**Electric rubber track base: product brief**

**Who and why**
- Growers, contractors and research groups build their own sprayers, carriers and robots. They need a ready-to-drive, radio-controlled, skid-steered base on two rubber tracks, with a flat load deck.

**Load and space**
- Payload: 300 kg on the deck.
- Deck: at least 1050 x 700 mm, at most 450 mm above the ground. M6 fixing points no more than 150 mm apart round its edge.
- A mount for a camera or aerial, at least 800 mm above the ground.
- Overall: at most 1350 long, 900 wide and 1000 mm high, for vans and garden gates.
- Mass: 100 kg, ready to drive.

**Driving, with full payload**
- 2.5 km/h on the level; climb and hold on 15 degrees.
- Turn on the spot on concrete.
- Cross an 80 mm kerb, and survive coming down with one point of each track on it.
- 110 mm clear under the middle 400 mm.
- Average ground pressure of at most 40 kPa, for lawns.
- Two hours of driving on firm, level ground.

**Supply, safety, environment**
- 48 V, 2 kW, on board.
- Mud, rain and stones; IP54.
- An emergency stop within reach at each end. Releasing it must not restart the machine.

**Service**
- The owner changes a track with hand tools.

**Business**
- 200 a year, built to order in small lots.
- Selling price about EUR 9,000; parts and labour below EUR 4,500.
- Made by a small welded-frame shop. Tooling money only for parts needed in thousands a year, and no press tools.

# The design

**What the ground asks**

I start with the weight. Adding up the parts gives me about 115 kg, so with the payload the base weighs 415 kg, or 4,070 N. On 15 degrees the slope takes 1,050 N. Allowing a tenth of the weight for rolling, the two tracks must pull about 1,450 N.

Ground pressure sets the track. With 450 mm between the first and last road wheels, a 130 mm track gives 4,070 / (2 x 130 x 450) = 35 kPa. A 100 mm track gives 45 and fails. I buy a stock track, 130 wide with 40 links of 60 mm. It has steel cords, central windows for the sprocket and two rows of guide lugs.

The kerb sets the strength. If one wheel station a side carries everything, it sees 2,035 N. I double that for the drop: 4.07 kN. The outer stations stand 75 mm beyond outriggers that are 300 mm apart, so one outrigger can take 4.07 x 375 / 300 = 5.09 kN.

**A high sprocket and a low idler**

A sprocket at ground level is simpler, but its axis would lie 137 mm up. A reducer 110 mm square would then hang 82 mm above the ground, where 110 is asked. I raise the axis to 220 mm. The tread then passes 18 mm under the deck, which fixes the deck's top at 395. That gap can crush fingers, so a removable sheet guard must shut off each upper run, from the sides, ends and open bays. Its edges have to be worked out and tried in mud: they must not jam on the stones that the treads carry up, nor leave a gap that draws a hand in.

The front wheel must roll up an 80 mm kerb. A 130 mm wheel near the ground has its axis only 12 mm above the kerb's edge. A 196 mm idler with its axis at 130 meets it at a better angle.

**Drives that fit between the tracks**

A sprocket of 12 teeth moves the track 720 mm a turn. A 45:1 reducer behind a 3000 rpm motor gives 67 rpm, or 2.9 km/h. The track's cords run at a radius of 115 mm, so the slope needs 83 N m a side. A pivot turn drags the wheels sideways: with friction of 0.7 and a mean wheel distance of 150 mm, 0.7 x 4,070 x 0.15 / 0.61 = 700 N a side. That is 80 N m, about 90 with a rolling resistance of 4 % on concrete. An 800 W motor gives 2.55 N m; through 45:1 at 88 % that is 101 N m. At the driver's 35 A it peaks at 175, and the reducer is rated 260.

In-line gearboxes don't fit. From the middle to the mounting face there are 201 mm, and the motor takes 160 of them. Right-angle planetary reducers let the motors lie along the base. They don't lock themselves, so each motor has a 2.5 N m spring brake; holding on the slope takes 1.3.

At peak a track strand pulls 1.53 kN. I design both ends of the loop for two such strands, 3.05 kN. Hung on the 25 mm reducer shaft alone, 99 mm from its collar, that gives 197 MPa before the keyway is counted. So an outboard arm carries a self-aligning bearing, which takes about 2.2 kN. The bearing floats endways and the arm's bolt holes are wide, so the welded frame doesn't force the shaft out of line.

**Wheels without springs**

Sprung bogies would ride better, but at 2.9 km/h they don't earn their pivots within this price. Four fixed stations a side it is. Each has three discs, one between the lug rows and one outside each, with 5.5 mm to the lugs. Two beams run between the discs, above the lugs. A fixed 17 mm axle passes through sleeves welded into the beams.

The discs are needed 4,800 times a year and the dust caps 4,000 times, so moulds pay. The idlers are moulded too, at only 1,200 a year; whether that earns a mould is a question for the buyer. All these are glass-filled nylon; the discs' and idlers' bearing seats are bored afterwards. The sprocket, at 400 a year, is milled from nylon plate. If one tooth took the whole pull at its tip, it would see about 12 MPa.

**One tube for most of the frame**

Price and the ban on press tools lead to 40 x 20 mm S355 box tube, sawn, drilled and welded. A 3 mm sheet deck would weigh 22 kg; the open rails weigh 12 and leave the bays accessible. With half the payload on the middle of one inner cross rail, 1,500 N on a 370 mm span gives about 125 MPa at its centre hole.

The outriggers from the lower frame to the beams are solid bar of the same outside size. The long one sees 5.09 kN x 80 mm / 2,667 mm³ = 153 MPa from the kerb, and 43 more from the arm's pull. A 2 mm tube would come to about 400, past its yield of 355. Plates and bridges are laser-cut S235. All weldments are powder coated.

The idler sits in a fork of two flat bars that slide in guide tubes. A grease cylinder would tension it too, but adds seals and cost. An M12 bolt with nuts on a fixed bridge carries 3.05 kN at 36 MPa. It gives 30 mm of travel for changing the track and 20 mm for stretch.

**Power, stops and cables**

The 48 V, 40 Ah battery lies in a folded aluminium cradle at the idler end, where it balances the drives. It is 300 wide and lifts out between deck rails 344 apart. A folded box holds the driver, contactor, 70 A fuse, receiver and stop board. Its heat sink stands outside.

Two latching buttons in series, one at each end, cut the contactor and the driver's enable signal, and let both brakes close. Under the end rails they would be only 325 mm above the ground, and stooping before a moving base is dangerous. So each sits on a post of the frame's tube, welded on the end rail, at 625 mm; 600 is the usual least. A push of 300 N bends the button's 3 mm plate to about 117 MPa. The lead runs down the post's inner face and through the open bay. Restarting needs a key on the transmitter. Every motor cable ends in a keyed plug, and no cable crosses a moving joint.

**Building and servicing it**

The frame is welded from the beams up, the axle sleeves are reamed in line, and the frame is coated. Road wheels go in first, then the idler forks, pushed right back, and the reducers, whose shafts enter through slots in their plates. The track passes over the wheels while the sprocket lies loose in its loop. Stub axle, bearing and arm follow, and then the track is tensioned. Next come motors, control box, cradle and battery. To change a track, the owner runs the tension nuts back, pushes the fork in, and takes off the arm, the sprocket bolts and the stub axle.

**Check against the brief**

- Payload, 300 kg: to be tested; of the deck, only the inner cross rail is worked out. On level ground the load's centre must stay within about 285 mm of the middle toward the sprocket end, or the base tips. On 15 degrees with that end downhill, and the load's centre 200 mm above the deck, this shrinks to about 105.
- Deck, 1190 x 800 at 395 high, with 1053 between the stops: met in size. But the mast stands 150 mm from the middle, so a single load of 1050 x 700 doesn't fit. Unless the buyer accepts that, the mast must move to the edge. Edge holes are 120 and 108 apart: met.
- Mast top at 895: met.
- Overall, 1194 x 800 x 895: met.
- Mass: missed, about 115 kg against 100. Reducers, battery and tracks alone are about 44 kg. A 30 Ah battery would save only about 3. Will the buyer take 115 kg, plus the parts still to be added?
- Speed, 2.9 km/h: met. Climbing and holding on 15 degrees: met by calculation, with the load near the middle. Turning on the spot: to be tested, since it hangs on real friction and motor heat. A fifth wheel station 135 mm past the fourth would raise the mean wheel distance to 177 mm and the torque to about 104 N m, so the motors would need more than their steady 101. How long they can give it without overheating has still to be worked out.
- Kerb: to be tested. The lower cross member would see about 400 MPa at its screw holes, above its yield, if it took the whole landing moment. The posts and deck take a share that I haven't worked out. That must be done before release, and the member made heavier if their share is too small.
- Clearance, 127 mm at the screw heads in the middle 400: met.
- Ground pressure, 35 kPa: met.
- Two hours: to be tested. Rolling takes 407 N x 0.8 m/s, or about 465 W from the battery at 70 % efficiency, so the 1.7 kWh of a battery charged to 90 % should last over three.
- 48 V, 2 kW: met, at 42 A.
- IP54: to be tested on the folded box.
- No restart on release: met. Stops within reach at both ends: met, at 625 mm above the ground.
- Track change with hand tools: to be tested.
- Cost: not costed; parts and labour have to be added up against the EUR 4,500 before the price is set. Stock tube, fixed wheels and moulded discs serve it.

Three weak spots remain. Empty, the base tips with about 520 N on the sprocket-end rail, or with a push of about 290 N on the idler-end stop button, 625 mm up. One person can do either, so each track needs a fifth wheel station, of two side discs, nearer the sprocket. Its place has to be worked out, also for the loaded base braking on 15 degrees and for the slack that a track change takes, and it will raise the turning torque. The stop buttons end only 1.5 mm inside the deck's end caps, since the load needs the room behind them. On level ground a wall meets the caps first, but where the base leans half a degree toward the wall, it presses a button. So each end rail needs a bumper that stands further out; the 1350 allowed leaves 78 mm an end. On a long descent with a full battery, the driver lets go at 57 V and the brakes stop the base abruptly. That can throw the load, so a braking resistor must take 1,050 N x 0.8 m/s = 840 W all the way down, and (1,050 N + 415 kg x 2 m/s²) x 0.8 m/s = 1.5 kW while the driver slows the base. Its place, its switch and a shield round its hot case have to be worked out.

The model that follows doesn't have the guards, fifth wheel stations, bumpers or braking resistor yet. No base should be sold until all four are in.

design.py (build123d, millimetres) builds the pieces and their assembly, and ends with product, the parts list, where each made piece names the folder of its shop programs. Its other words: bodies: what moves as one, the first standing still; joins: how the copies of a body hold; joints: a tree, each at 0 in the pose drawn; stops: copies that meet at the end of a range; couples: gears, screws, belts and cables; rolls: how it runs on the floor; cables: drawn only; order: each copy with the way it comes from, and how far; show: about six seconds of the product at work; along: threaded on before the wire is fixed; carries: the load of its use; yearly: how many are made in a year; spec: the ratings, loads, sizes and flows of such a product; drives: what moves each axis; tools: tool points with their payload. Part 1 of 3:

FILE: design.py
"""Electric rubber track robot chassis. X runs from the idlers to the sprockets; the right track is at -Y."""
import math

from build123d import *


SIDES = (-1, 1)  # right, left
X, Y, Z = Vector(1, 0, 0), Vector(0, 1, 0), Vector(0, 0, 1)
ON_BASE = (Align.CENTER, Align.CENTER, Align.MIN)
UNDER_TOP = (Align.CENTER, Align.CENTER, Align.MAX)


def row(count, pitch):
    return [(i - (count - 1) / 2) * pitch for i in range(count)]


# Frame stock
TUBE_W, TUBE_H, TUBE_R = 40, 20, 3
TUBE_WALL, HEAVY_WALL = 2, 3
CAP_T, BAR_R = 2, 1
LEAD_IN, CHAMFER, ROOT_BEVEL = 0.5, 1, 2

# Deck
DECK_L, DECK_W, DECK_TOP = 1190, 800, 395
DECK_HOLE = 8
SIDE_HOLES, SIDE_PITCH = 10, 120
CROSS_HOLES, CROSS_PITCH = 7, 108
BAY_HOLES, BAY_PITCH = 2, 228
CENTRE_HOLES, CENTRE_PITCH = 3, 80
POST_X, POST_Y = 150, 185
BAY_Y = 192
BRACE_RUN, BRACE_ANGLE = 180, 45
MAST_D, MAST_H, MAST_WELD = 32, 500, 3.5
DECK_UNDER = DECK_TOP - TUBE_H
DECK_Z = DECK_TOP - TUBE_H / 2
END_X = (DECK_L - TUBE_W) / 2
CROSS_L = DECK_W - 2 * TUBE_W
BAY_L = END_X - POST_X - TUBE_W
CENTRE_L = 2 * POST_X - TUBE_W
BRACE_L = BRACE_RUN / math.cos(math.radians(BRACE_ANGLE))

# Track 130 x 60 x 40
TRACK_Y, TRACK_W = 305, 130
TRACK_PITCH, TRACK_LINKS = 60, 40
BELT_T, BELT_EDGE_T, BELT_MID_T = 14, 11, 10
TREAD_H = 13
WINDOW_L, WINDOW_W = 30, 22
LUG_H, LUG_BASE, LUG_TIP = 28, (34, 17), (18, 10)
TREAD_FLANK, TREAD_R = [(11, 15), (8, 24), (17, 30), (17, 38), (8, 45), (5, 61)], 3  # half a block: along the belt, across it
TREAD_LEVELS = [(BELT_MID_T - 2, 4.5, 3.5), (BELT_T + 3, 0.5, 1), (BELT_T + TREAD_H, -1, -4)]  # height, wider by, longer by
WHISKER_D, WHISKER_H, LUG_WHISKER_H = 2, 10, 6

# Wheels; a disc's own z runs outward from the middle of its rim
WHEEL_D, IDLER_D, DISC_W = 130, 196, 18
DISC_PITCH = 46
STATIONS, STATION_PITCH = 4, 150
STATION_X = row(STATIONS, STATION_PITCH)
WHEEL_DENT = 0.5  # the road wheels press into the rubber
WHEEL_Z = TREAD_H + BELT_T + WHEEL_D / 2 - WHEEL_DENT
WHEEL_TURNS, IDLER_TURN = (38, 96, 35, 90), 10
DISC_WALL, HUB_WALL, RIB_W, DRAFT, MOULD_R = 4, 3.2, 3, 1, 1
HUB_D, HUB_FACE = 74, 11
HUB_RIBS, HUB_RIB_W = 6, 2  # they carry a knock from the spokes to the bearing
IDLER_RIBS, IDLER_RIB_H, IDLER_RIM, DISH_R = 6, 7, 13, 3
CAP_SCREWS, CAP_CIRCLE = 3, 64
CAP_D, CAP_FLANGE, CAP_LIP, DOME_D, DOME_H = 79, 3, 1.5, 48, 13
CAP_SCREW_D, CAP_SCREW_L, CAP_PILOT, CAP_BOSS_D = 4.8, 16, 4, 9.6
WHEEL_BEARING = (17, 40, 12, 24.4)  # 6203: bore, outside, width, inner ring
WHEEL_SEAT, WHEEL_SHOULDER = 39.8, 35  # a press fit, bored once the nylon has taken up its moisture
CLIP_T, CLIP_GROOVE_W, CLIP_GROOVE_DEPTH = 1.75, 1.85, 1.25  # DIN 472
AXLE_D, AXLE_THREAD, AXLE_PITCH, AXLE_THREAD_L = 16.98, 10, 1.5, 14.5
AXLE_HEAD_AF, AXLE_HEAD_H = 22, 7
AXLE_CLAMP = DISC_PITCH + WHEEL_BEARING[2] / 2
AXLE_SEAT = AXLE_CLAMP - 1
AXLE_TIP = AXLE_SEAT + AXLE_THREAD_L
AXLE_RELIEF_D, AXLE_RELIEF_L, LOCK_NUT_H = 7.8, 2.5, 11.4
SLEEVE_HOLE, SLEEVE_D, SLEEVE_BORE, SLEEVE_FLANGE_D, SLEEVE_FLANGE_T = 24, 23.8, 17, 28, 2
SPACER_D, SPACER_BORE, SPACER_L = 24, 17.2, 5.9
SPACER_PLAY = 0.1  # lets the middle disc in between the welded sleeves, until the axle nut draws them up
SLEEVE_START = WHEEL_BEARING[2] / 2 + SPACER_L + SPACER_PLAY
SLEEVE_L = DISC_PITCH - WHEEL_BEARING[2] / 2 - SLEEVE_START

# Lower frame
LADDER_TOP, RAIL_Y = 150, 205
TIE_X, RAIL_END = -437, 370
LADDER_HOLE, RAIL_HOLES_X = 6, (-300, -195)
LADDER_Z = LADDER_TOP - TUBE_H / 2
RAIL_START = TIE_X + TUBE_W / 2
RAIL_L, RAIL_X = RAIL_END - RAIL_START, (RAIL_END + RAIL_START) / 2
RAIL_OUT = RAIL_Y + TUBE_W / 2
MEMBER_L = 2 * RAIL_Y - TUBE_W
POST_L = DECK_UNDER - LADDER_TOP
BEAM_L, BEAM_OFF = 500, DISC_PITCH / 2
BEAM_TOP = LADDER_TOP - TUBE_W
BEAM_Z = BEAM_TOP - TUBE_W / 2
BEAM_Y = (TRACK_Y - BEAM_OFF, TRACK_Y + BEAM_OFF)
OUTER_FACE = BEAM_Y[1] + TUBE_H / 2
SHORT_OUTRIGGER_L = BEAM_Y[0] - TUBE_H / 2 - RAIL_OUT
LONG_OUTRIGGER_L = OUTER_FACE - RAIL_OUT
GUIDE_TIE_L = DISC_PITCH - TUBE_H
BLOCK_L = LADDER_TOP - TUBE_H - BEAM_TOP
GUSSET_T, GUSSET_W, GUSSET_H, GUSSET_TOE, GUSSET_SNIPE = 8, 43, 56, 10, 5

# Tensioner
IDLER_X, IDLER_Z = -423, LADDER_TOP - TUBE_W / 2
GUIDE_START, GUIDE_L = -278, 150
GUIDE_WALL, GUIDE_BORE = 2.5, (16, 35.6)  # broached; the wider play takes up the welded spacing
FORK_H, FORK_T, FORK_L, FORK_NOSE, FORK_LEAD_IN = 35, 15, 290, 22, 2
TENSION_TRAVEL = 30
BRIDGE_T, BRIDGE_X, BRIDGE_CROWN, BRIDGE_ARCH = 12, -232, 16, 12
FORK_BRIDGE_X = GUIDE_START - TENSION_TRAVEL - BRIDGE_T / 2
ROD_D, ROD_PITCH, ROD_L, ROD_Z, ROD_HOLE, ROD_HEAD_H = 12, 1.75, 190, 177, 13, 7.5
ROD_START = FORK_BRIDGE_X + BRIDGE_T / 2 + ROD_HEAD_H
TENSION_NUT_AF, TENSION_NUT_H = 18, 10.8

# Sprocket and its outboard arm
DRIVE_X, DRIVE_Z = 425, 220
TEETH, SPROCKET_ROOT, SPROCKET_TIP, SPROCKET_T = 12, 220, 252, 18
TOOTH_BASE, TOOTH_TIP, TOOTH_ROUND = 26, 15, 5
TOOTH_TURN, BOLT_TURN = 15, 35
SPROCKET_BOLTS, BOLT_CIRCLE, BOLT_D, BOLT_HOLE, BOLT_L = 6, 75, 10, 11, 35
KEY_TURN = BOLT_TURN + 360 / SPROCKET_BOLTS
SPROCKET_BORE = 48
FLANGE_D, HUB_FLANGE_T, STUB_FLANGE_T = 96, 12, 6
DRIVE_HUB_D, HUB_RECESS_D = 46, 34
HUB_WASHER, HUB_SCREW_D, HUB_SCREW_L = (10.5, 28, 4), 10, 20  # DIN 6340
SPIGOT_D, SPIGOT_L = 47.9, 17.8  # the short spigot limits the squeeze on the nylon
ARM_BEARING = (20, 47, 18, 27.6)  # 2204, self-aligning
HOUSING_D, HOUSING_L, HOUSING_Y = 64, 25, 329
BEARING_FLOAT = 3
STUB_SHOULDER_D, STUB_PILOT_D, STUB_PILOT_L = 26, 33.95, 24
END_WASHER_D, END_WASHER_T, END_WASHER_BEVEL, END_SCREW_D, END_SCREW_L = 28, 4, 1.5, 6, 16
STUB_TAP_DEPTH, STUB_DRILL_D, STUB_DRILL_DEPTH = 15, 5, 18
M4_HOLE, M5_HOLE, M6_HOLE = 4.5, 5.5, 6.6
ARM_T, ARM_BOLTS_X, ARM_BOLT_L = 12, (POST_X, POST_X + 100), 50
ARM_HOLE = 14  # lets the arm settle on its bearing before it is tightened
ARM_WASHER = (10.5, 25, 4)  # DIN 7349
ARM_START = POST_X - TUBE_W / 2
BRACKET_END = 280
BUSH_HOLE, BUSH_D = 16, 15.8  # keeps the bolts from crushing the tubes
UPRIGHT_L = DRIVE_Z + TUBE_W / 2 - CAP_T - LADDER_TOP
BRACKET_L = BRACKET_END - POST_X - TUBE_W / 2
SPROCKET_IN, SPROCKET_OUT = TRACK_Y - SPROCKET_T / 2, TRACK_Y + SPROCKET_T / 2
ARM_BEARING_Y = HOUSING_Y + BEARING_FLOAT
STUB_SEAT = ARM_BEARING_Y - SPROCKET_OUT
STUB_L = STUB_SEAT + ARM_BEARING[2] - 0.5

# Right-angle planetary reducer, frame 110; its own origin is where its axes cross
GEAR_Y, GEAR_SIZE, GEAR_RATIO = 65, 110, 45
GEAR_RING_END, GEAR_FACE, GEAR_INPUT, GEAR_NECK_END = 118, 136, 110, 78
ADAPTER_CIRCLE, ADAPTER_SCREW_D, CASE_CIRCLE, GEAR_NOTCH = 130, 8, 124, 14
GEAR_PILOT_D, GEAR_PILOT_L, GEAR_CIRCLE, GEAR_SCREW_D, GEAR_SCREW_L = 80, 4, 100, 10, 20  # IEC flange FT100
GEAR_SHAFT_D, GEAR_SHAFT_L, GEAR_COLLAR_D, GEAR_SHOULDER = 25, 50, 35, GEAR_FACE + 5
GEAR_ROOM, COUPLING_D, GEAR_TAP, SHAFT_TAP = 84, 44, 16, 22
BEVEL_NEAR, BEVEL_FAR = 24, 38
OUTPUT_KEY, OUTPUT_KEY_DEPTH, HUB_KEYWAY = (8, 7, 40), 4, 15.8  # DIN 6885
HUB_START = GEAR_Y + GEAR_SHOULDER
HUB_BORE_L = GEAR_SHAFT_L + 1
DRIVE_HUB_L = SPROCKET_IN - HUB_START
MOUNT_POST_X, MOUNT_POST_L = 335, 100
PLATE_T, PLATE_HALF, PLATE_SLOT = 8, 65, 38
PLATE_Y = GEAR_Y + GEAR_FACE

# The base is delivered ready to drive, with its motors, control box and battery in the frame's open bays, and a stop button at each end

# Servo motor, frame 80, on the reducer's adapter
MOTOR_SIZE, MOTOR_L, MOTOR_FLANGE_T, MOTOR_STEP = 80, 160, 8, 118
MOTOR_PILOT_D, MOTOR_PILOT_L, MOTOR_CIRCLE, MOTOR_SCREW_D, MOTOR_SCREW_L = 70, 3, 90, 6, 20
MOTOR_SHAFT_D, MOTOR_SHAFT_L, ROTOR_D = 19, 35, 46
MOTOR_KEY, MOTOR_KEY_DEPTH = (6, 6, 25), 3.5
MOTOR_KEY_AT = MOTOR_SHAFT_L - MOTOR_KEY[2] / 2 - 3
MOTOR_X = DRIVE_X - GEAR_INPUT
SOCKET_H = 8
SOCKET_Z = DRIVE_Z - MOTOR_SIZE / 2 - 1
POWER_AT, POWER_PLUG, POWER_ELBOW = 100, (28, 45, 23), 19  # across, length, thread: M23 x 1; mouth to the elbow's axis
ENCODER_AT, ENCODER_PLUG, ENCODER_ELBOW = 133, (15, 25, 12), 15  # M12 x 1
MOTOR_SOCKETS = ((POWER_AT, POWER_PLUG), (ENCODER_AT, ENCODER_PLUG))

# Control box, on the cross members and above their underside; its own origin is the middle of its floor's top
BOX_L, BOX_W, BOX_H, BOX_Y, BOX_FLOOR = 210, 160, 97, -85, 135
SHEET_T, BEND_R, CORNER_GAP, RELIEF = 2, 2, 0.5, 2
BEND_OUT = BEND_R + SHEET_T
BOX_DEPTH = BOX_H - SHEET_T
MOUNT_TOP = LADDER_TOP + SHEET_T
MOUNT_SLOT, MOUNT_SCREW_L, MOUNT_NUT_H = (12.6, 6.6), 30, 7.1  # the slots take up the welded span
BOX_FOOT_W, BOX_FOOT_H, BOX_FOOT_END, BOX_FOOT_PITCH = 110, 14, 162, 84
EAR_END, EAR_PITCH, LID_LIP = 127, (236, 110), 12
EAR_W = BOX_W - 2 * SHEET_T - 2 * CORNER_GAP
LID_W = BOX_W + 2 * BEND_OUT
GASKET_T, GASKET_LAP, SEAL_BEAD = 3, 7, 3
LID_WASHER = (5.3, 15, 2)  # DIN 7349; they stop the lid where the foam is squeezed by a third
LID_Z = BOX_DEPTH + LID_WASHER[2]
EAR_HOLES = [(x * EAR_PITCH[0] / 2, y * EAR_PITCH[1] / 2) for x in SIDES for y in SIDES]
PORT_Z, PORT_PLAY = 34, 0.4
POWER_GLANDS, ENCODER_GLANDS, STOP_GLAND_AT, INLET_AT = (-58, 10), (-26, 42), (-62, 70), (-70, 30)
POWER_GLAND, SIGNAL_GLAND, INLET = (20, 24), (12, 15), (36, 42)  # thread, across flats
POWER_CABLE, ENCODER_CABLE, STOP_CABLE, SUPPLY_WIRE, LUG_L = 10, 6, 5, 6, 27
GLAND_THREAD_L, GLAND_L, RING_NUT_H, INLET_DEPTH, INLET_L, POLE_PITCH = 8, 25, 4, 12, 16, 16
DRIVER_Z, DRIVER_SIZE, DRIVER_HOLES, DRIVER_TAP = 51, (130, 72, 28), (100, 48), 9
SINK_SIZE, SINK_BASE, FINS, FIN_T, FIN_PITCH = (192, 68, 40), 5, 20, 1.6, 10
CONTACTOR_AT, CONTACTOR_SIZE, CONTACTOR_HOLES, CONTACTOR_POSTS = (-1, 52), (34, 36, 40), 46, 20
FUSE_AT, FUSE_SIZE, FUSE_HOLES, FUSE_POSTS = (-62, 13), (46, 20, 27), 58, 30  # a MIDI fuse has its holes 30 apart
RECEIVER_AT, RECEIVER_SIZE = (-20, -30), (36, 24, 12)
BOARD_AT, BOARD_SIZE, BOARD_R, BOARD_PITCH, BOARD_HOLE = (63, 10), (110, 64, 1.6), 2, (51, 56), 3.2  # its length lies along Y
AERIAL_AT, AERIAL_THREAD = (-28, -30), 6
FOOT_T, TERMINAL_D, TERMINAL_H = 3, 8, 6
CLINCH_HOLE, CLINCH_L, CLINCH_NUT_HOLE, STANDOFF_HOLE, STANDOFF_L, STANDOFF_TAP = 4, 12, 6.4, 4.2, 8, 6
CLINCH_AT = [*[(CONTACTOR_AT[0] + x, CONTACTOR_AT[1]) for x in row(2, CONTACTOR_HOLES)], *[(FUSE_AT[0], FUSE_AT[1] + y) for y in row(2, FUSE_HOLES)]]
BOARD_HOLES = [(u, v) for u in row(3, BOARD_PITCH[0]) for v in row(2, BOARD_PITCH[1])]
STANDOFF_AT = [(BOARD_AT[0] - v, BOARD_AT[1] + u) for u, v in BOARD_HOLES]
DRIVER_SCREWS = [(x, y) for x in row(2, DRIVER_HOLES[0]) for y in row(2, DRIVER_HOLES[1])]
# Holes in the walls: the way the wall faces, the place along it, the height, the size
POWER_PORTS = [(X, y, PORT_Z, POWER_GLAND[0] + PORT_PLAY) for y in POWER_GLANDS]
ENCODER_PORTS = [(X, y, PORT_Z, SIGNAL_GLAND[0] + PORT_PLAY) for y in ENCODER_GLANDS]
STOP_PORTS = [(end * X, *STOP_GLAND_AT, SIGNAL_GLAND[0] + PORT_PLAY) for end in SIDES]
INLET_PORT = (Y, *INLET_AT, INLET[0] + PORT_PLAY)
PORTS = [*POWER_PORTS, *ENCODER_PORTS, *STOP_PORTS, INLET_PORT, *[(-Y, x, DRIVER_Z + y, M4_HOLE) for x, y in DRIVER_SCREWS]]
LID_HOLES = [*[(at, M5_HOLE) for at in EAR_HOLES], (AERIAL_AT, AERIAL_THREAD + PORT_PLAY)]
BOARD_Z = STANDOFF_L - SHEET_T
HEADER_ROW = 19.5
HEADERS = {"driver": -39.5, "right brake": -25, "left brake": -15.5, "receiver": -3.5, "idler stop": 7.5, "sprocket stop": 17.5, "contactor": 31, "supply": 44.5}

# Stop buttons, one on a post at each end of the deck, facing outward; their heads end inside the deck's end caps
STOP_X, STOP_Y, STOP_Z, STOP_THREAD, STOP_HEAD_D, STOP_H, STOP_BLOCK = 568, -CROSS_PITCH / 2, 625, 22, 40, 26, 40
STOP_PLATE_W, STOP_PLATE_T, STOP_PLATE_RISE, STOP_PLATE_DROP = 60, 3, 27, 60
STOP_POST_X, STOP_POST_L = STOP_X + (STOP_PLATE_T + TUBE_H) / 2, 193
STOP_PLUG = (15, 42, 12)  # M12 x 1
CLIP_REACH, BRACE_CLIPS, RAIL_CLIP, POST_CLIP_Z = 6, (-60, 50), (450, -184), 470

# Battery, in a cradle on the lower rails at the idler end, where it balances the drives; their origin is the middle of the cradle's floor
BATTERY_X, BATTERY_Z, BATTERY_SIZE, BATTERY_INSERTS, INSERT_DEPTH = -297, 137, (230, 300, 120), (170, 240), 10
BATTERY_OUTLET, OUTLET_L, PLUG_D, PLUG_L, PLUG_NUT_L = (115, 45), 10, 44, 60, 10
HANDLE_WELL, HANDLE_W, HANDLE_T = (80, 120, 40), 22, 12
CRADLE_EAR = RAIL_OUT - TUBE_R
CRADLE_W = BATTERY_SIZE[1] + 2 * BEND_OUT
CRADLE_H = MOUNT_TOP - BATTERY_Z
CRADLE_SLOTS = [(x - BATTERY_X, side * RAIL_Y) for side in SIDES for x in RAIL_HOLES_X]
INSERTS_AT = [(x * BATTERY_INSERTS[0] / 2, y * BATTERY_INSERTS[1] / 2) for x in SIDES for y in SIDES]


def on_circle(d, count, start=0):
    return [(d / 2 * math.cos(a), d / 2 * math.sin(a)) for a in (math.radians(start + 360 * i / count) for i in range(count))]


def lean(height):
    """What the draft takes off a moulded wall over that height."""
    return height * math.tan(math.radians(DRAFT))


def turned(profile):
    """A solid of revolution about Z, from (radius, z) points."""
    with BuildPart() as part:
        with BuildSketch(Plane.XZ):
            Polygon(*profile, align=None)
        revolve(axis=Axis.Z)
    return part.part


# ---------------------------------------------------------------- Frame

def box_tube(length, w=TUBE_W, h=TUBE_H, wall=TUBE_WALL, through=(), across=()):
    """Box tube along X. Holes: through (x, d) from top to bottom, so that rain drains; across (x, z, d)."""
    with BuildPart() as tube:
        with BuildSketch(Plane.YZ):
            RectangleRounded(w, h, wall + 1)
            RectangleRounded(w - 2 * wall, h - 2 * wall, 1, mode=Mode.SUBTRACT)
        extrude(amount=length / 2, both=True)
        for x, d in through:
            with Locations((x, 0, 0)):
                Cylinder(d / 2, h, mode=Mode.SUBTRACT)
        for x, z, d in across:
            with Locations((x, 0, z)):
                Cylinder(d / 2, w, rotation=(90, 0, 0), mode=Mode.SUBTRACT)
    return tube.part


FLAT, ON_EDGE = {"w": TUBE_W, "h": TUBE_H}, {"w": TUBE_H, "h": TUBE_W}
SQUARE = {"w": TUBE_W, "h": TUBE_W}
TUBES = {
    "deck_side_rail": dict(length=DECK_L, **FLAT, through=[(x, DECK_HOLE) for x in row(SIDE_HOLES, SIDE_PITCH)]),
    "deck_cross_rail": dict(length=CROSS_L, **FLAT, through=[(x, DECK_HOLE) for x in row(CROSS_HOLES, CROSS_PITCH)]),
    "deck_bay_rail": dict(length=BAY_L, **FLAT, through=[(x, DECK_HOLE) for x in row(BAY_HOLES, BAY_PITCH)]),
    "deck_centre_rail": dict(length=CENTRE_L, **FLAT, through=[(x, DECK_HOLE) for x in row(CENTRE_HOLES, CENTRE_PITCH)]),
    "post": dict(length=POST_L, **SQUARE),
    "lower_rail": dict(length=RAIL_L, **FLAT, wall=HEAVY_WALL, through=[(x - RAIL_X, LADDER_HOLE) for x in RAIL_HOLES_X]),
    "cross_member": dict(length=MEMBER_L, **FLAT, wall=HEAVY_WALL, through=[(BOX_Y + y, LADDER_HOLE) for y in row(2, BOX_FOOT_PITCH)]),
    "tie_bar": dict(length=2 * RAIL_OUT, **FLAT, through=[(0, LADDER_HOLE)]),
    "guide_tie": dict(length=GUIDE_TIE_L, **FLAT),
    "track_beam": dict(length=BEAM_L, **ON_EDGE, across=[(x, WHEEL_Z - BEAM_Z, SLEEVE_HOLE) for x in STATION_X]),
    "fork_guide": dict(length=GUIDE_L, **ON_EDGE, wall=GUIDE_WALL),
    "upright": dict(length=UPRIGHT_L, **ON_EDGE, across=[(DRIVE_Z - LADDER_TOP - UPRIGHT_L / 2, 0, BUSH_HOLE)]),
    "arm_bracket": dict(length=BRACKET_L, **ON_EDGE, across=[(ARM_BOLTS_X[1] - BRACKET_END + BRACKET_L / 2, 0, BUSH_HOLE)]),
    "reducer_post": dict(length=MOUNT_POST_L, **SQUARE, wall=HEAVY_WALL),
    "stop_post": dict(length=STOP_POST_L, **FLAT),
}


def make_deck_side_rail():
    return box_tube(**TUBES["deck_side_rail"])


def make_deck_cross_rail():
    return box_tube(**TUBES["deck_cross_rail"])


def make_deck_bay_rail():
    return box_tube(**TUBES["deck_bay_rail"])


def make_deck_centre_rail():
    return box_tube(**TUBES["deck_centre_rail"])


def make_post():
    return box_tube(**TUBES["post"])


def make_lower_rail():
    return box_tube(**TUBES["lower_rail"])


def make_cross_member():
    return box_tube(**TUBES["cross_member"])


def make_tie_bar():
    return box_tube(**TUBES["tie_bar"])


def solid_bar(length):
    """Solid bar of the tube's section, since it takes a landing on one wheel"""
    with BuildPart() as bar:
        with BuildSketch(Plane.YZ):
            RectangleRounded(TUBE_W, TUBE_H, BAR_R)
        extrude(amount=length / 2, both=True)
    return bar.part


def make_short_outrigger():
    return solid_bar(SHORT_OUTRIGGER_L)


def make_long_outrigger():
    return solid_bar(LONG_OUTRIGGER_L)


def make_guide_tie():
    return box_tube(**TUBES["guide_tie"])


def make_beam_block():
    return solid_bar(BLOCK_L)


def make_track_beam():
    return box_tube(**TUBES["track_beam"])


def make_fork_guide():
    with BuildPart() as guide:
        add(box_tube(**TUBES["fork_guide"]))
        with BuildSketch(Plane.YZ):
            RectangleRounded(*GUIDE_BORE, BAR_R)
        extrude(amount=GUIDE_L / 2, both=True, mode=Mode.SUBTRACT)
    return guide.part


def make_outrigger_gusset():
    """Stands between two road wheels, and leads the short outrigger's moment down the guide and the beam; the origin is their corner."""
    with BuildPart() as gusset:
        with BuildSketch() as outline:
            Polygon((0, 0), (-GUSSET_W, 0), (-GUSSET_W, -GUSSET_TOE), (-GUSSET_TOE, -GUSSET_H), (0, -GUSSET_H), align=None)
            chamfer(outline.vertices().sort_by_distance((0, 0))[0], GUSSET_SNIPE)
        extrude(amount=GUSSET_T / 2, both=True)
    return gusset.part


def make_stop_plate():
    """Lies against a stop post's inner face; the origin is the button's axis."""
    with BuildPart() as plate:
        with BuildSketch() as outline:
            with Locations((0, -STOP_PLATE_DROP)):
                Rectangle(STOP_PLATE_W, STOP_PLATE_RISE + STOP_PLATE_DROP, align=(Align.CENTER, Align.MIN))
            fillet(outline.vertices(), 12)
            Circle((STOP_THREAD + PORT_PLAY) / 2, mode=Mode.SUBTRACT)
        extrude(amount=STOP_PLATE_T / 2, both=True)
    return plate.part


def make_upright():
    return box_tube(**TUBES["upright"])


def make_arm_bracket():
    return box_tube(**TUBES["arm_bracket"])


def make_reducer_post():
    return box_tube(**TUBES["reducer_post"])


def make_stop_post():
    return box_tube(**TUBES["stop_post"])


def make_brace():
    """Mitred to the post at -X and to the deck at +X."""
    with BuildPart() as brace:
        add(box_tube(BRACE_L + 2 * TUBE_W, **ON_EDGE))
        for end, angle in ((-1, BRACE_ANGLE), (1, 90 - BRACE_ANGLE)):
            normal = (end * math.cos(math.radians(angle)), 0, math.sin(math.radians(angle)))
            split(bisect_by=Plane((end * BRACE_L / 2, 0, 0), z_dir=normal), keep=Keep.BOTTOM)
    return brace.part


def make_mast():
    with BuildPart() as mast:
        with BuildSketch():
            Circle(MAST_D / 2)
            Circle(MAST_D / 2 - TUBE_WALL, mode=Mode.SUBTRACT)
        extrude(amount=MAST_H)
    return mast.part


def make_mast_weld():
    """The fillet round the mast's foot, which is left as laid."""
    r = MAST_D / 2
    with BuildPart() as bead:
        with BuildSketch(Plane.XZ):
            with Locations((r, 0)):
                Circle(MAST_WELD)
                Rectangle(MAST_WELD, MAST_WELD, align=(Align.MIN, Align.MIN), mode=Mode.INTERSECT)
        revolve(axis=Axis.Z)
    return bead.part


def tube_cap(w, h):
    with BuildPart() as cap:
        with BuildSketch():
            RectangleRounded(w, h, TUBE_R)
        extrude(amount=CAP_T)
    return cap.part


def make_end_cap():
    return tube_cap(TUBE_W, TUBE_H)


def make_post_cap():
    return tube_cap(TUBE_W, TUBE_W)


def make_bolt_bush():
    with BuildPart() as bush:
        Cylinder(BUSH_D / 2, TUBE_H, align=ON_BASE)
        Hole(BOLT_HOLE / 2)
        chamfer(bush.edges().filter_by(GeomType.CIRCLE), LEAD_IN)
    return bush.part


def make_reducer_plate():
    """Stands on the lower rail against the reducer post; the slot lets the output shaft in from the end."""
    back, foot = MOUNT_POST_X + TUBE_W / 2 - DRIVE_X, LADDER_TOP - DRIVE_Z
    with BuildPart() as plate:
        with BuildSketch() as outline:
            Polygon((back, foot), (RAIL_END - DRIVE_X, foot), (RAIL_END - DRIVE_X + 20, -PLATE_HALF), (PLATE_HALF, -PLATE_HALF),
                    (PLATE_HALF, PLATE_HALF), (back, PLATE_HALF), align=None)
            fillet([v for v in outline.vertices() if v.X > 0 or v.Y > 0], 10)
            Circle(GEAR_PILOT_D / 2, mode=Mode.SUBTRACT)
            Rectangle(PLATE_HALF, PLATE_SLOT, align=(Align.MIN, Align.CENTER), mode=Mode.SUBTRACT)
            with Locations(*on_circle(GEAR_CIRCLE, 4, 45)):
                Circle(BOLT_HOLE / 2, mode=Mode.SUBTRACT)
        extrude(amount=PLATE_T / 2, both=True)
    return plate.part


# ---------------------------------------------------------------- Tensioner

def bridge(half, foot, hole=None):
    """An arch over the middle wheel, about the tension rod's axis; its feet lie foot below the rod."""
    gap = BEAM_OFF - TUBE_H / 2
    with BuildPart() as arch:
        with BuildSketch() as outline:
            Polygon((-half, -foot), (half, -foot), (half, -foot + BRIDGE_ARCH), (gap, BRIDGE_CROWN), (-gap, BRIDGE_CROWN),
                    (-half, -foot + BRIDGE_ARCH), align=None)
            fillet([v for v in outline.vertices() if v.Y > -foot + 1], 10)
            with Locations((0, -foot)):
                RectangleRounded(2 * gap, 2 * BRIDGE_ARCH, 4, mode=Mode.SUBTRACT)
            if hole:
                Circle(hole / 2, mode=Mode.SUBTRACT)
        extrude(amount=BRIDGE_T / 2, both=True)
    return arch.part


def make_tension_bridge():
    return bridge(BEAM_OFF + TUBE_H / 2 - TUBE_R, ROD_Z - LADDER_TOP, ROD_HOLE)


def make_fork_bridge():
    """The tension rod's head only pushes on it, so that the guides and not the rod take the idler's knocks."""
    return bridge(BEAM_OFF + FORK_T / 2, ROD_Z - IDLER_Z - FORK_H / 2)


def make_fork_bar():
    """Flat bar along X, with the idler's axle at the origin."""
    with BuildPart() as bar:
        with BuildSketch(Plane.YZ.offset(-FORK_NOSE)):
            RectangleRounded(FORK_T, FORK_H, BAR_R)
        extrude(amount=FORK_L)
        for plane, size in ((Plane.XY, FORK_T), (Plane.XZ, FORK_H)):
            with BuildSketch(plane):
                with Locations(*[(FORK_L - FORK_NOSE, y) for y in row(2, size)]):
                    RegularPolygon(FORK_LEAD_IN, 4)
            extrude(amount=FORK_H, both=True, mode=Mode.SUBTRACT)
        Cylinder(SLEEVE_HOLE / 2, FORK_T, rotation=(90, 0, 0), mode=Mode.SUBTRACT)
    return bar.part


# ---------------------------------------------------------------- Wheels

def sector(inner, outer, span, inset):
    """A ring sector about +X whose straight sides are drawn in by inset."""
    tip = inset / math.sin(math.radians(span / 2))
    reach = 2 * outer
    with BuildSketch() as shape:
        Circle(outer)
        Circle(inner, mode=Mode.SUBTRACT)
        Polygon((tip, 0), *[(tip + reach * math.cos(a), reach * math.sin(a)) for a in (math.radians(span * k / 2) for k in (-1, 0, 1))],
                align=None, mode=Mode.INTERSECT)
        fillet(shape.vertices(), 1.5)
    return shape.sketch


def disc_hub(bore):
    """What is cored out of a disc's hub: the bearing room, ribbed pockets from the back and the screw holes."""
    back = -DISC_W / 2
    with BuildPart() as cores:
        add(turned(bore))
        with BuildSketch(Plane.XY.offset(back)) as pockets:
            Circle(HUB_D / 2 - HUB_WALL)
            Circle(WHEEL_BEARING[1] / 2 + HUB_WALL, mode=Mode.SUBTRACT)
            with PolarLocations(CAP_CIRCLE / 2, CAP_SCREWS):
                Circle(CAP_BOSS_D / 2, mode=Mode.SUBTRACT)
            for count, start in ((CAP_SCREWS, 0), (HUB_RIBS, 180 / HUB_RIBS)):
                with PolarLocations(CAP_CIRCLE / 2, count, start):
                    Rectangle(HUB_D - WHEEL_BEARING[1], HUB_RIB_W, mode=Mode.SUBTRACT)
            fillet(pockets.vertices().filter_by(lambda v: abs(math.hypot(v.X, v.Y) - WHEEL_BEARING[1] / 2 - HUB_WALL) < 0.01), 1)
        extrude(amount=HUB_FACE - HUB_WALL - back, taper=DRAFT)
        with Locations(*[(x, y, HUB_FACE) for x, y in on_circle(CAP_CIRCLE, CAP_SCREWS)]):
            Cone(CAP_PILOT / 2 - 0.15, CAP_PILOT / 2, CAP_SCREW_L + 1, align=UNDER_TOP)
    return cores.part


def shoulder_bore():
    back, bearing = -DISC_W / 2, WHEEL_BEARING[2] / 2
    return [(0, back), (WHEEL_SHOULDER / 2 + lean(-bearing - back), back), (WHEEL_SHOULDER / 2, -bearing)]


def bearing_seat():
    """The bore as finished: shoulder, 6203 seat, DIN 472 groove and lead-in."""
    seat, bearing = WHEEL_SEAT / 2, WHEEL_BEARING[2] / 2
    groove = WHEEL_BEARING[1] / 2 + CLIP_GROOVE_DEPTH
    return [*shoulder_bore(), (seat, -bearing), (seat, bearing), (groove, bearing), (groove, bearing + CLIP_GROOVE_W),
            (seat, bearing + CLIP_GROOVE_W), (seat, HUB_FACE - CHAMFER), (seat + CHAMFER, HUB_FACE), (0, HUB_FACE)]


def tread(d):
    """A disc's rim from back to front, crowned by its draft."""
    r, half = d / 2, DISC_W / 2
    edge = r - lean(half - 1)
    return [(edge - 1, -half), (edge, 1 - half), (r, 0), (edge, half - 1), (edge - 1, half)]


def pocket(outline, z, depth):
    """What a drafted core with a rounded end takes out, from z upward (downward, if depth is negative)."""
    with BuildPart() as core:
        with BuildSketch(Plane.XY.offset(z)):
            add(outline)
        extrude(amount=depth, taper=DRAFT)
        fillet(core.faces().sort_by(Axis.Z)[-1 if depth > 0 else 0].edges(), MOULD_R)
    return core.part


def make_road_wheel(bore=None):
    """Its web lies at the front and at the back by turns, so that all walls are alike."""
    half, hub, rim = DISC_W / 2, HUB_D / 2, WHEEL_D / 2 - DISC_WALL
    face, span = half - 1, 180 / CAP_SCREWS
    depth = face + half - DISC_WALL
    with BuildPart() as wheel:
        add(turned([(0, -half), *tread(WHEEL_D), (rim, half), (rim - 0.5, face), (hub + lean(HUB_FACE - face), face), (hub, HUB_FACE), (0, HUB_FACE)]))
        with PolarLocations(0, CAP_SCREWS):
            add(pocket(sector(hub + 0.3, rim - 0.7, span, RIB_W / 2), face, -depth), mode=Mode.SUBTRACT)
        with PolarLocations(0, CAP_SCREWS, span):
            add(pocket(sector(hub, rim, span, RIB_W / 2), -half, depth), mode=Mode.SUBTRACT)
        add(disc_hub(bore or bearing_seat()), mode=Mode.SUBTRACT)
    return wheel.part


def make_idler(bore=None):
    """A dished web with six ribs, inside a double rim that is cored from the back."""
    half, hub, r = DISC_W / 2, HUB_D / 2, IDLER_D / 2
    web, dish = DISC_WALL - half, r - IDLER_RIM
    with BuildPart() as idler:
        add(turned([(0, -half), *tread(IDLER_D), (dish + 1, half), (dish, half - 1), (dish - lean(half - 1 - web), web),
                    (hub + lean(HUB_FACE - web), web), (hub, HUB_FACE), (0, HUB_FACE)]))
        fillet(idler.edges().filter_by(GeomType.CIRCLE).filter_by_position(Axis.Z, web - 0.1, web + 0.1), DISH_R)
        with BuildSketch(Plane.XY.offset(web)):
            with PolarLocations((hub + dish) / 2, IDLER_RIBS):
                Rectangle(dish - hub + 2, RIB_W)
        extrude(amount=IDLER_RIB_H, taper=DRAFT)
        with PolarLocations(0, 2 * IDLER_RIBS):
            add(pocket(sector(dish + HUB_WALL, r - DISC_WALL, 180 / IDLER_RIBS, RIB_W / 2), -half, DISC_W - DISC_WALL), mode=Mode.SUBTRACT)
        add(disc_hub(bore or bearing_seat()), mode=Mode.SUBTRACT)
    return idler.part


def make_hub_cap():
    """Stands on the hub's face at z = 0; its lip centres it on the hub."""
    r, dome, lip, wall = CAP_D / 2, DOME_D / 2, HUB_D / 2 + 0.2, CAP_FLANGE
    with BuildPart() as cap:
        with BuildSketch(Plane.XZ) as profile:
            Polygon((0, DOME_H - wall), (dome - wall - lean(DOME_H), DOME_H - wall), (dome - wall, 0), (lip, 0), (lip + 0.3, -CAP_LIP),
                    (r, -CAP_LIP), (r - lean(wall + CAP_LIP), wall), (dome, wall), (dome - lean(DOME_H), DOME_H), (0, DOME_H), align=None)
            corners = [v for v in profile.vertices() if v.X > 1]
            fillet([v for v in corners if v.Y > DOME_H - 1], 5)
            fillet([v for v in profile.vertices() if v.X > 1 and abs(v.Y - DOME_H + wall) < 0.01 and v.X < dome - wall], 2)
            fillet([v for v in profile.vertices() if abs(v.Y - wall) < 0.01], 1)
        revolve(axis=Axis.Z)
        with Locations(*on_circle(CAP_CIRCLE, CAP_SCREWS)):
            Cone(2.65, 2.7, wall, align=ON_BASE, mode=Mode.SUBTRACT)
    return cap.part


def make_axle():
    """A fitted bolt: the origin is the track's middle, the head lies outboard, and the M10 end has a shoulder and a relief."""
    r, thread, relief = AXLE_D / 2, AXLE_THREAD / 2, AXLE_RELIEF_D / 2
    with BuildPart() as axle:
        with BuildSketch(Plane.XY.offset(AXLE_CLAMP)):
            RegularPolygon(AXLE_HEAD_AF / 2, 6, major_radius=False)
        extrude(amount=AXLE_HEAD_H)
        with Locations((0, 0, AXLE_CLAMP + AXLE_HEAD_H)):
            Cone(AXLE_HEAD_AF / 2 + AXLE_HEAD_H - LEAD_IN, AXLE_HEAD_AF / 2 - LEAD_IN, AXLE_HEAD_H, align=UNDER_TOP, mode=Mode.INTERSECT)
        add(turned([(0, AXLE_CLAMP), (r, AXLE_CLAMP), (r, LEAD_IN - AXLE_SEAT), (r - LEAD_IN, -AXLE_SEAT), (relief, -AXLE_SEAT), (relief, -AXLE_SEAT - AXLE_RELIEF_L),
                    (thread, -AXLE_SEAT - AXLE_RELIEF_L), (thread, CHAMFER - AXLE_TIP), (thread - CHAMFER, -AXLE_TIP), (0, -AXLE_TIP)]))
    return axle.part


def sleeve_outside(carrier_t):
    r, flange, at = SLEEVE_D / 2, SLEEVE_FLANGE_D / 2, BEAM_OFF + carrier_t / 2 - SLEEVE_START
    return [(r - LEAD_IN, 0), (r, LEAD_IN), (r, at), (flange, at), (flange, at + SLEEVE_FLANGE_T), (r, at + SLEEVE_FLANGE_T),
            (r, SLEEVE_L - LEAD_IN), (r - LEAD_IN, SLEEVE_L)]


def sleeve(carrier_t):
    """Welded through the beam or fork bar, with its flange outside; the axle clamps the inner rings to its ends."""
    with BuildPart() as part:
        add(turned([(0, 0), *sleeve_outside(carrier_t), (0, SLEEVE_L)]))
        Hole(SLEEVE_BORE / 2)
        chamfer(part.edges().filter_by(GeomType.CIRCLE).group_by(SortBy.RADIUS)[0], LEAD_IN)
    return part.part


def make_wheel_spacer():
    """Lies between a sleeve and the middle bearing, and is lifted in with the middle disc."""
    with BuildPart() as spacer:
        Cylinder(SPACER_D / 2, SPACER_L, align=ON_BASE)
        Hole(SPACER_BORE / 2)
        chamfer(spacer.edges().filter_by(GeomType.CIRCLE), LEAD_IN)
    return spacer.part


def make_beam_sleeve():
    return sleeve(TUBE_H)


def make_fork_sleeve():
    return sleeve(FORK_T)


# ---------------------------------------------------------------- Sprocket and arm

def make_sprocket():
    root, tip = SPROCKET_ROOT / 2, SPROCKET_TIP / 2
    foot = math.sqrt(root ** 2 - (TOOTH_BASE / 2) ** 2)
    with BuildPart() as sprocket:
        with BuildSketch() as outline:
            Circle(root)
            with PolarLocations(0, TEETH, TOOTH_TURN - BOLT_TURN):
                Polygon((0, 0), (foot, -TOOTH_BASE / 2), (tip, -TOOTH_TIP / 2), (tip, TOOTH_TIP / 2), (foot, TOOTH_BASE / 2), align=None)
            fillet([v for v in outline.vertices() if abs(v.Y) > 0.01], TOOTH_ROUND)
            Circle(SPROCKET_BORE / 2, mode=Mode.SUBTRACT)
            with PolarLocations(BOLT_CIRCLE / 2, SPROCKET_BOLTS):
                Circle(BOLT_HOLE / 2, mode=Mode.SUBTRACT)
        extrude(amount=SPROCKET_T / 2, both=True)
    return sprocket.part


def drive_hub_outside():
    body, flange = DRIVE_HUB_D / 2, FLANGE_D / 2
    return [(body - CHAMFER, -DRIVE_HUB_L), (body, CHAMFER - DRIVE_HUB_L), (body, -HUB_FLANGE_T - ROOT_BEVEL), (body + ROOT_BEVEL, -HUB_FLANGE_T),
            (flange - CHAMFER, -HUB_FLANGE_T), (flange, CHAMFER - HUB_FLANGE_T), (flange, -CHAMFER), (flange - CHAMFER, 0)]


def make_drive_hub():
    """z = 0 is the flange's face, flat so that the sprocket slides across it into the track; a screw in the recess draws the hub to the shaft's collar."""
    with BuildPart() as hub:
        add(turned([(0, -DRIVE_HUB_L), *drive_hub_outside(), (0, 0)]))
        CounterBoreHole(GEAR_SHAFT_D / 2, HUB_RECESS_D / 2, DRIVE_HUB_L - HUB_BORE_L)
        mouths = [hub.faces().sort_by(Axis.Z)[end].inner_wires()[0].edge() for end in (0, -1)]
        chamfer(mouths, LEAD_IN)
        Box(HUB_KEYWAY, OUTPUT_KEY[0], 2 * DRIVE_HUB_L, align=(Align.MIN, Align.CENTER, Align.CENTER), mode=Mode.SUBTRACT)
        with PolarLocations(BOLT_CIRCLE / 2, SPROCKET_BOLTS):
            Cylinder(BOLT_D / 2, HUB_FLANGE_T, align=UNDER_TOP, mode=Mode.SUBTRACT)
    return hub.part

def stub_outside():
    pilot, spigot, flange, shoulder, seat = STUB_PILOT_D / 2, SPIGOT_D / 2, FLANGE_D / 2, STUB_SHOULDER_D / 2, ARM_BEARING[0] / 2
    return [(pilot - CHAMFER, -STUB_PILOT_L), (pilot, CHAMFER - STUB_PILOT_L), (pilot, -SPIGOT_L), (spigot - CHAMFER, -SPIGOT_L), (spigot, CHAMFER - SPIGOT_L),
            (spigot, 0), (flange - LEAD_IN, 0), (flange, LEAD_IN), (flange, STUB_FLANGE_T - CHAMFER), (flange - CHAMFER, STUB_FLANGE_T),
            (shoulder + ROOT_BEVEL, STUB_FLANGE_T), (shoulder, STUB_FLANGE_T + ROOT_BEVEL), (shoulder, STUB_SEAT), (seat, STUB_SEAT), (seat, STUB_L - CHAMFER),
            (seat - CHAMFER, STUB_L)]


def make_stub_axle():
    """z = 0 is the flange's face against the sprocket; the spigot centres the sprocket, and the pilot enters the hub."""
    with BuildPart() as stub:
        add(turned([(0, -STUB_PILOT_L), *stub_outside(), (0, STUB_L)]))
        with PolarLocations(BOLT_CIRCLE / 2, SPROCKET_BOLTS):
            Hole(BOLT_HOLE / 2)
        with Locations((0, 0, STUB_L)):
            CounterBoreHole(STUB_DRILL_D / 2, END_SCREW_D / 2, STUB_TAP_DEPTH, STUB_DRILL_DEPTH)
    return stub.part


def make_bearing_housing():
    """A plain H7 seat, in which the self-aligning bearing floats: only the reducer locates the shaft."""
    r, seat = HOUSING_D / 2, ARM_BEARING[1] / 2
    return turned([(seat + CHAMFER, 0), (r, 0), (r, HOUSING_L - CHAMFER), (r - CHAMFER, HOUSING_L), (seat + CHAMFER, HOUSING_L),
                   (seat, HOUSING_L - CHAMFER), (seat, CHAMFER)])


def make_arm():
    """The origin is the sprocket's axis, where its end is scooped for the bearing housing."""
    with BuildPart() as arm:
        with BuildSketch() as outline:
            Rectangle(DRIVE_X - ARM_START, TUBE_W, align=(Align.MAX, Align.CENTER))
            fillet(outline.vertices().group_by(Axis.X)[0], 2)
            Circle(HOUSING_D / 2, mode=Mode.SUBTRACT)
            with Locations(*[(x - DRIVE_X, 0) for x in ARM_BOLTS_X]):
                Circle(ARM_HOLE / 2, mode=Mode.SUBTRACT)
        extrude(amount=ARM_T / 2, both=True)
    return arm.part


def make_end_washer():
    with BuildPart() as washer:
        Cylinder(END_WASHER_D / 2, END_WASHER_T, align=ON_BASE)
        chamfer(washer.edges().sort_by(Axis.Z)[-1], END_WASHER_BEVEL)
        Hole(M6_HOLE / 2)
    return washer.part


# ---------------------------------------------------------------- Track

CORD = TEETH * TRACK_PITCH / (2 * math.pi) - SPROCKET_ROOT / 2  # the steel cords lie this far inside the belt
TRACK_WHEELS = [(DRIVE_X, DRIVE_Z, SPROCKET_ROOT / 2), (IDLER_X, IDLER_Z, IDLER_D / 2),
                (STATION_X[0], WHEEL_Z, WHEEL_D / 2 - WHEEL_DENT), (STATION_X[-1], WHEEL_Z, WHEEL_D / 2 - WHEEL_DENT)]


def belt_line(out):
    """The closed line that lies out from the belt's inner face."""
    normals = []
    for (x0, y0, r0), (x1, y1, r1) in zip(TRACK_WHEELS, TRACK_WHEELS[1:] + TRACK_WHEELS[:1]):
        normals.append(math.degrees(math.atan2(y1 - y0, x1 - x0) - math.acos((r0 - r1) / math.hypot(x1 - x0, y1 - y0))) % 360)
    wraps = list(zip(TRACK_WHEELS + TRACK_WHEELS[:1], [0, *normals], [*normals, 360]))
    with BuildLine() as line:
        last = None
        for (x, y, r), start, end in wraps:
            arc = CenterArc((x, y), r + out, start, end - start, mode=Mode.PRIVATE)
            if last is not None:
                Line(last, arc @ 0)
            add(arc)
            last = arc @ 1
    return Wire(line.edges())


def link_places(phase):
    """A frame on the belt's inner face for each link, phase pitches on from a sprocket tooth: x along the belt, y across, z outward."""
    cords = belt_line(CORD)
    tooth = cords.param_at_point(Vector(DRIVE_X, DRIVE_Z) + X.rotate(Axis.Z, TOOTH_TURN) * (SPROCKET_ROOT / 2 + CORD))
    places = []
    for i in range(TRACK_LINKS):
        at = (tooth + (i + phase) / TRACK_LINKS) % 1
        along = cords % at
        out = along.cross(Vector(0, 0, 1))
        places.append(Plane(cords @ at - out * CORD, x_dir=along, z_dir=out).location)
    return places


def tread_blocks(whiskers):
    """Two rounded cross-shaped blocks that flare into the belt, with the whiskers that the mould's vents leave on them."""
    top = BELT_T + TREAD_H
    with BuildPart() as blocks:
        for z, wider, longer in TREAD_LEVELS:
            *body, (u, tail) = [(u + wider, s) for u, s in TREAD_FLANK]
            flank = [*body, (u, tail + longer)]
            with BuildSketch(Plane.XY.offset(z)) as outline:
                Polygon(*flank, *[(-u, s) for u, s in reversed(flank)], align=None)
                fillet(outline.vertices(), TREAD_R)
        loft(ruled=True)
        if whiskers:
            with Locations((0, 22, top), (-10, 34, top), (2, 42, top)):
                Cylinder(WHISKER_D / 2, WHISKER_H, align=ON_BASE)
        mirror(about=Plane.XZ)
    return blocks.part


def guide_lugs():
    with BuildPart() as lugs:
        for size, z in ((LUG_BASE, 1), (LUG_TIP, -LUG_H)):
            with BuildSketch(Plane.XY.offset(z)):
                with Locations((0, BEAM_OFF)):
                    Rectangle(*size)
        loft()
        with Locations((0, BEAM_OFF, -LUG_H)):
            Cylinder(WHISKER_D / 2, LUG_WHISKER_H, align=UNDER_TOP)
        mirror(about=Plane.XZ)
    return lugs.part


def make_track():
    """The endless belt as it lies round the wheels, in the XY plane."""
    half = [(0, TRACK_W / 2), (BELT_EDGE_T, TRACK_W / 2), (BELT_T, TRACK_W / 2 - 15), (BELT_T, WINDOW_W / 2 + 6), (BELT_MID_T, WINDOW_W / 2 + 2)]
    links = link_places(0.5)
    grounded = [p for p in links if p.position.Y < IDLER_Z - IDLER_D / 2 + WHISKER_H]
    with BuildPart() as track:
        with BuildSketch(Plane((DRIVE_X + SPROCKET_ROOT / 2, DRIVE_Z, 0), x_dir=(1, 0, 0), z_dir=(0, -1, 0))):
            Polygon(*half, *[(t, -s) for t, s in reversed(half)], align=None)
        sweep(path=belt_line(0))
        with Locations(*link_places(0)):
            Box(WINDOW_L, WINDOW_W, 3 * BELT_T, mode=Mode.SUBTRACT)
        with Locations(*links):
            add(guide_lugs())
        with Locations(*grounded):
            add(tread_blocks(whiskers=False))
        with Locations(*[p for p in links if p not in grounded]):
            add(tread_blocks(whiskers=True))
    return track.part


# ---------------------------------------------------------------- Reducer and motor (bought)

TO_OUTPUT = Plane((0, 0, 0), x_dir=(1, 0, 0), z_dir=(0, 1, 0))
TO_INPUT = Plane((0, 0, 0), x_dir=(0, 1, 0), z_dir=(-1, 0, 0))


def case_screw_head():
    """Of the M8 socket screws that hold the reducer's case together."""
    with BuildPart() as head:
        Cylinder(6.5, 8, align=ON_BASE)
        chamfer(head.edges().sort_by(Axis.Z)[-1], 0.8)
        with BuildSketch(Plane.XY.offset(8)):
            RegularPolygon(3, 6, major_radius=False)
        extrude(amount=-4, mode=Mode.SUBTRACT)
    return head.part


def make_bevel_housing():
    half = GEAR_SIZE / 2
    with BuildPart() as housing:
        Box(GEAR_SIZE, GEAR_SIZE, GEAR_SIZE)
        chamfer(housing.edges(), 1.5)
        for way in SIDES:
            with BuildSketch(Plane.XY.offset(way * half)):
                Polygon((half, -half), (half, 40 - half), (half - 40, -half), align=None)
            extrude(amount=-way * GEAR_NOTCH, mode=Mode.SUBTRACT)
            with Locations(Plane((half - 11, 11 - half, way * (half - GEAR_NOTCH)), z_dir=way * Z)):
                add(case_screw_head())
        with BuildSketch(TO_OUTPUT.offset(half)):
            Circle(GEAR_ROOM / 2)
        extrude(amount=-half - GEAR_ROOM / 2, mode=Mode.SUBTRACT)
        with BuildSketch(TO_INPUT):
            Circle(BEVEL_FAR + 1)
        extrude(amount=BEVEL_FAR + 4.2, mode=Mode.SUBTRACT)
        with BuildSketch(TO_INPUT):
            Circle(GEAR_SHAFT_D / 2 + 0.05)
        extrude(amount=half, mode=Mode.SUBTRACT)
    return housing.part


def make_gear_ring():
    with BuildPart() as ring:
        with BuildSketch(TO_OUTPUT.offset(GEAR_SIZE / 2)):
            Circle(GEAR_SIZE / 2 - 1)
            Circle(GEAR_ROOM / 2, mode=Mode.SUBTRACT)
        extrude(amount=GEAR_RING_END - GEAR_SIZE / 2)
    return ring.part


def make_output_flange():
    with BuildPart() as flange:
        with BuildSketch(TO_OUTPUT.offset(GEAR_RING_END)):
            RectangleRounded(GEAR_SIZE, GEAR_SIZE, 6)
        extrude(amount=GEAR_FACE - GEAR_RING_END)
        with Locations(TO_OUTPUT.offset(GEAR_FACE)):
            with Locations(*on_circle(GEAR_CIRCLE, 4, 45)):
                Hole(GEAR_SCREW_D / 2, GEAR_TAP)
        with BuildSketch(TO_OUTPUT.offset(GEAR_FACE)):
            Circle(GEAR_PILOT_D / 2 - 0.02)
        extrude(amount=GEAR_PILOT_L)
        chamfer(flange.edges().sort_by(Axis.Y)[-1], 0.5)
        Cylinder(GEAR_COLLAR_D / 2 + 0.05, 2 * GEAR_SHOULDER, rotation=(90, 0, 0), mode=Mode.SUBTRACT)
    return flange.part


def make_motor_adapter():
    half = GEAR_SIZE / 2
    with BuildPart() as adapter:
        with BuildSketch(TO_INPUT.offset(half)):
            RectangleRounded(GEAR_SIZE - 4, GEAR_SIZE - 4, 6)
        extrude(amount=6)
        with Locations(TO_INPUT.offset(half + 6)):
            with Locations(*on_circle(CASE_CIRCLE, 4, 45)):
                add(case_screw_head())
        with BuildSketch(TO_INPUT.offset(half)):
            Circle(half - 4)
        extrude(amount=GEAR_NECK_END - half)
        with BuildSketch(TO_INPUT.offset(GEAR_NECK_END)) as block:
            Rectangle(GEAR_SIZE, GEAR_SIZE)
            chamfer(block.vertices(), 5)
        extrude(amount=GEAR_INPUT - GEAR_NECK_END)
        with Locations(TO_INPUT.offset(GEAR_INPUT)):
            CounterBoreHole(COUPLING_D / 2 + 1, MOTOR_PILOT_D / 2, MOTOR_PILOT_L + 1, GEAR_INPUT - half)
            for circle, d in ((ADAPTER_CIRCLE, ADAPTER_SCREW_D), (MOTOR_CIRCLE, MOTOR_SCREW_D)):
                with Locations(*on_circle(circle, 4, 45)):
                    Hole(d / 2, GEAR_TAP)
        with Locations((-(GEAR_INPUT + GEAR_NECK_END) / 2, 0, 0)):
            Cylinder(6, GEAR_SIZE, mode=Mode.SUBTRACT)  # the way to the coupling's clamp screw
    return adapter.part


def key_seat(shaft_d, key, depth, middle):
    """The pocket for a round-ended key, on the +X side of a shaft along Z."""
    with BuildPart() as seat:
        with BuildSketch(Plane((shaft_d / 2 - depth, 0, middle), x_dir=(0, 0, 1), z_dir=(1, 0, 0))):
            SlotOverall(key[2], key[0])
        extrude(amount=key[1])
    return seat.part


def make_output_shaft():
    """Along Z: bevel wheel, planet carriers, collar and keyed end with its DIN 332 tapped centre."""
    r, collar, carrier, end = GEAR_SHAFT_D / 2, GEAR_COLLAR_D / 2, GEAR_ROOM / 2 - 0.1, GEAR_SHOULDER + GEAR_SHAFT_L
    with BuildPart() as shaft:
        add(turned([(0, BEVEL_NEAR), (BEVEL_NEAR - 0.5, BEVEL_NEAR), (BEVEL_FAR - 0.5, BEVEL_FAR), (BEVEL_FAR - 0.5, BEVEL_FAR + 4), (r, BEVEL_FAR + 4),
                    (r, 62), (carrier, 62), (carrier, 84), (r, 84), (r, 90), (carrier, 90), (carrier, GEAR_RING_END - 0.1), (collar, GEAR_RING_END - 0.1),
                    (collar, GEAR_SHOULDER), (r - 0.005, GEAR_SHOULDER), (r - 0.005, end - 1), (r - 1, end), (0, end)]))
        with Locations((0, 0, end)):
            Hole(HUB_SCREW_D / 2, SHAFT_TAP)
        add(key_seat(GEAR_SHAFT_D, OUTPUT_KEY, OUTPUT_KEY_DEPTH, GEAR_SHOULDER + GEAR_SHAFT_L / 2), mode=Mode.SUBTRACT)
    return shaft.part


def make_input_shaft():
    """Along Z: bevel pinion, journal and keyed clamp coupling."""
    r, coupling, bore = GEAR_SHAFT_D / 2, COUPLING_D / 2, MOTOR_SHAFT_D / 2
    mouth, floor = GEAR_INPUT - MOTOR_PILOT_L - 2, GEAR_INPUT - MOTOR_SHAFT_L - 2
    with BuildPart() as shaft:
        add(turned([(0, BEVEL_NEAR), (BEVEL_NEAR - 0.5, BEVEL_NEAR), (BEVEL_FAR - 0.5, BEVEL_FAR), (BEVEL_FAR - 0.5, BEVEL_FAR + 4), (r, BEVEL_FAR + 4),
                    (r, GEAR_SIZE / 2 + 0.1), (coupling, GEAR_SIZE / 2 + 0.1), (coupling, mouth), (bore + 0.5, mouth), (bore, mouth - 0.5), (bore, floor), (0, floor)]))
        with Locations((0, 0, floor)):
            Box(bore + 2.8, MOTOR_KEY[0], mouth - floor, align=(Align.MIN, Align.CENTER, Align.MIN), mode=Mode.SUBTRACT)
    return shaft.part


def make_motor_stator():
    """Flange face at z = 0, body toward -Z: windings, then brake and encoder; the sockets point to -Y."""
    half = MOTOR_SIZE / 2
    with BuildPart() as stator:
        with BuildSketch():
            RectangleRounded(MOTOR_SIZE, MOTOR_SIZE, 6)
            with Locations(*on_circle(MOTOR_CIRCLE, 4, 45)):
                Circle(M6_HOLE / 2, mode=Mode.SUBTRACT)
        extrude(amount=-MOTOR_FLANGE_T)
        for start, end, size in ((MOTOR_FLANGE_T, MOTOR_STEP, MOTOR_SIZE), (MOTOR_STEP, MOTOR_L, MOTOR_SIZE - 2)):
            with BuildSketch(Plane.XY.offset(-start)) as body:
                Rectangle(size, size)
                chamfer(body.vertices(), 25)
            extrude(amount=start - end)
        chamfer(stator.edges().group_by(Axis.Z)[0], 3)
        Cylinder(MOTOR_PILOT_D / 2 - 0.02, MOTOR_PILOT_L, align=ON_BASE)
        for at, (_, _, d) in MOTOR_SOCKETS:
            with Locations(Plane((0, 2 - half, -at), z_dir=(0, -1, 0))):
                Cylinder(d / 2, SOCKET_H + 2, align=ON_BASE)
        with Locations((0, 0, MOTOR_PILOT_L)):
            Hole(MOTOR_SHAFT_D / 2 + 0.55, MOTOR_L - 10)
        with Locations((0, 0, -20)):
            Cylinder(ROTOR_D / 2 + 0.5, 70, align=UNDER_TOP, mode=Mode.SUBTRACT)
    return stator.part


def make_motor_rotor():
    r, journal, core = MOTOR_SHAFT_D / 2 - 0.005, MOTOR_SHAFT_D / 2 + 0.5, ROTOR_D / 2
    with BuildPart() as rotor:
        add(turned([(0, 15 - MOTOR_L), (journal, 15 - MOTOR_L), (journal, -89.9), (core, -89.9), (core, -20.1), (journal, -20.1), (journal, MOTOR_PILOT_L),
                    (r, MOTOR_PILOT_L), (r, MOTOR_SHAFT_L - 1), (r - 1, MOTOR_SHAFT_L), (0, MOTOR_SHAFT_L)]))
        add(key_seat(MOTOR_SHAFT_D, MOTOR_KEY, MOTOR_KEY_DEPTH, MOTOR_KEY_AT), mode=Mode.SUBTRACT)
    return rotor.part


def make_output_key():
    return key_seat(GEAR_SHAFT_D, OUTPUT_KEY, OUTPUT_KEY_DEPTH, GEAR_SHOULDER + GEAR_SHAFT_L / 2)
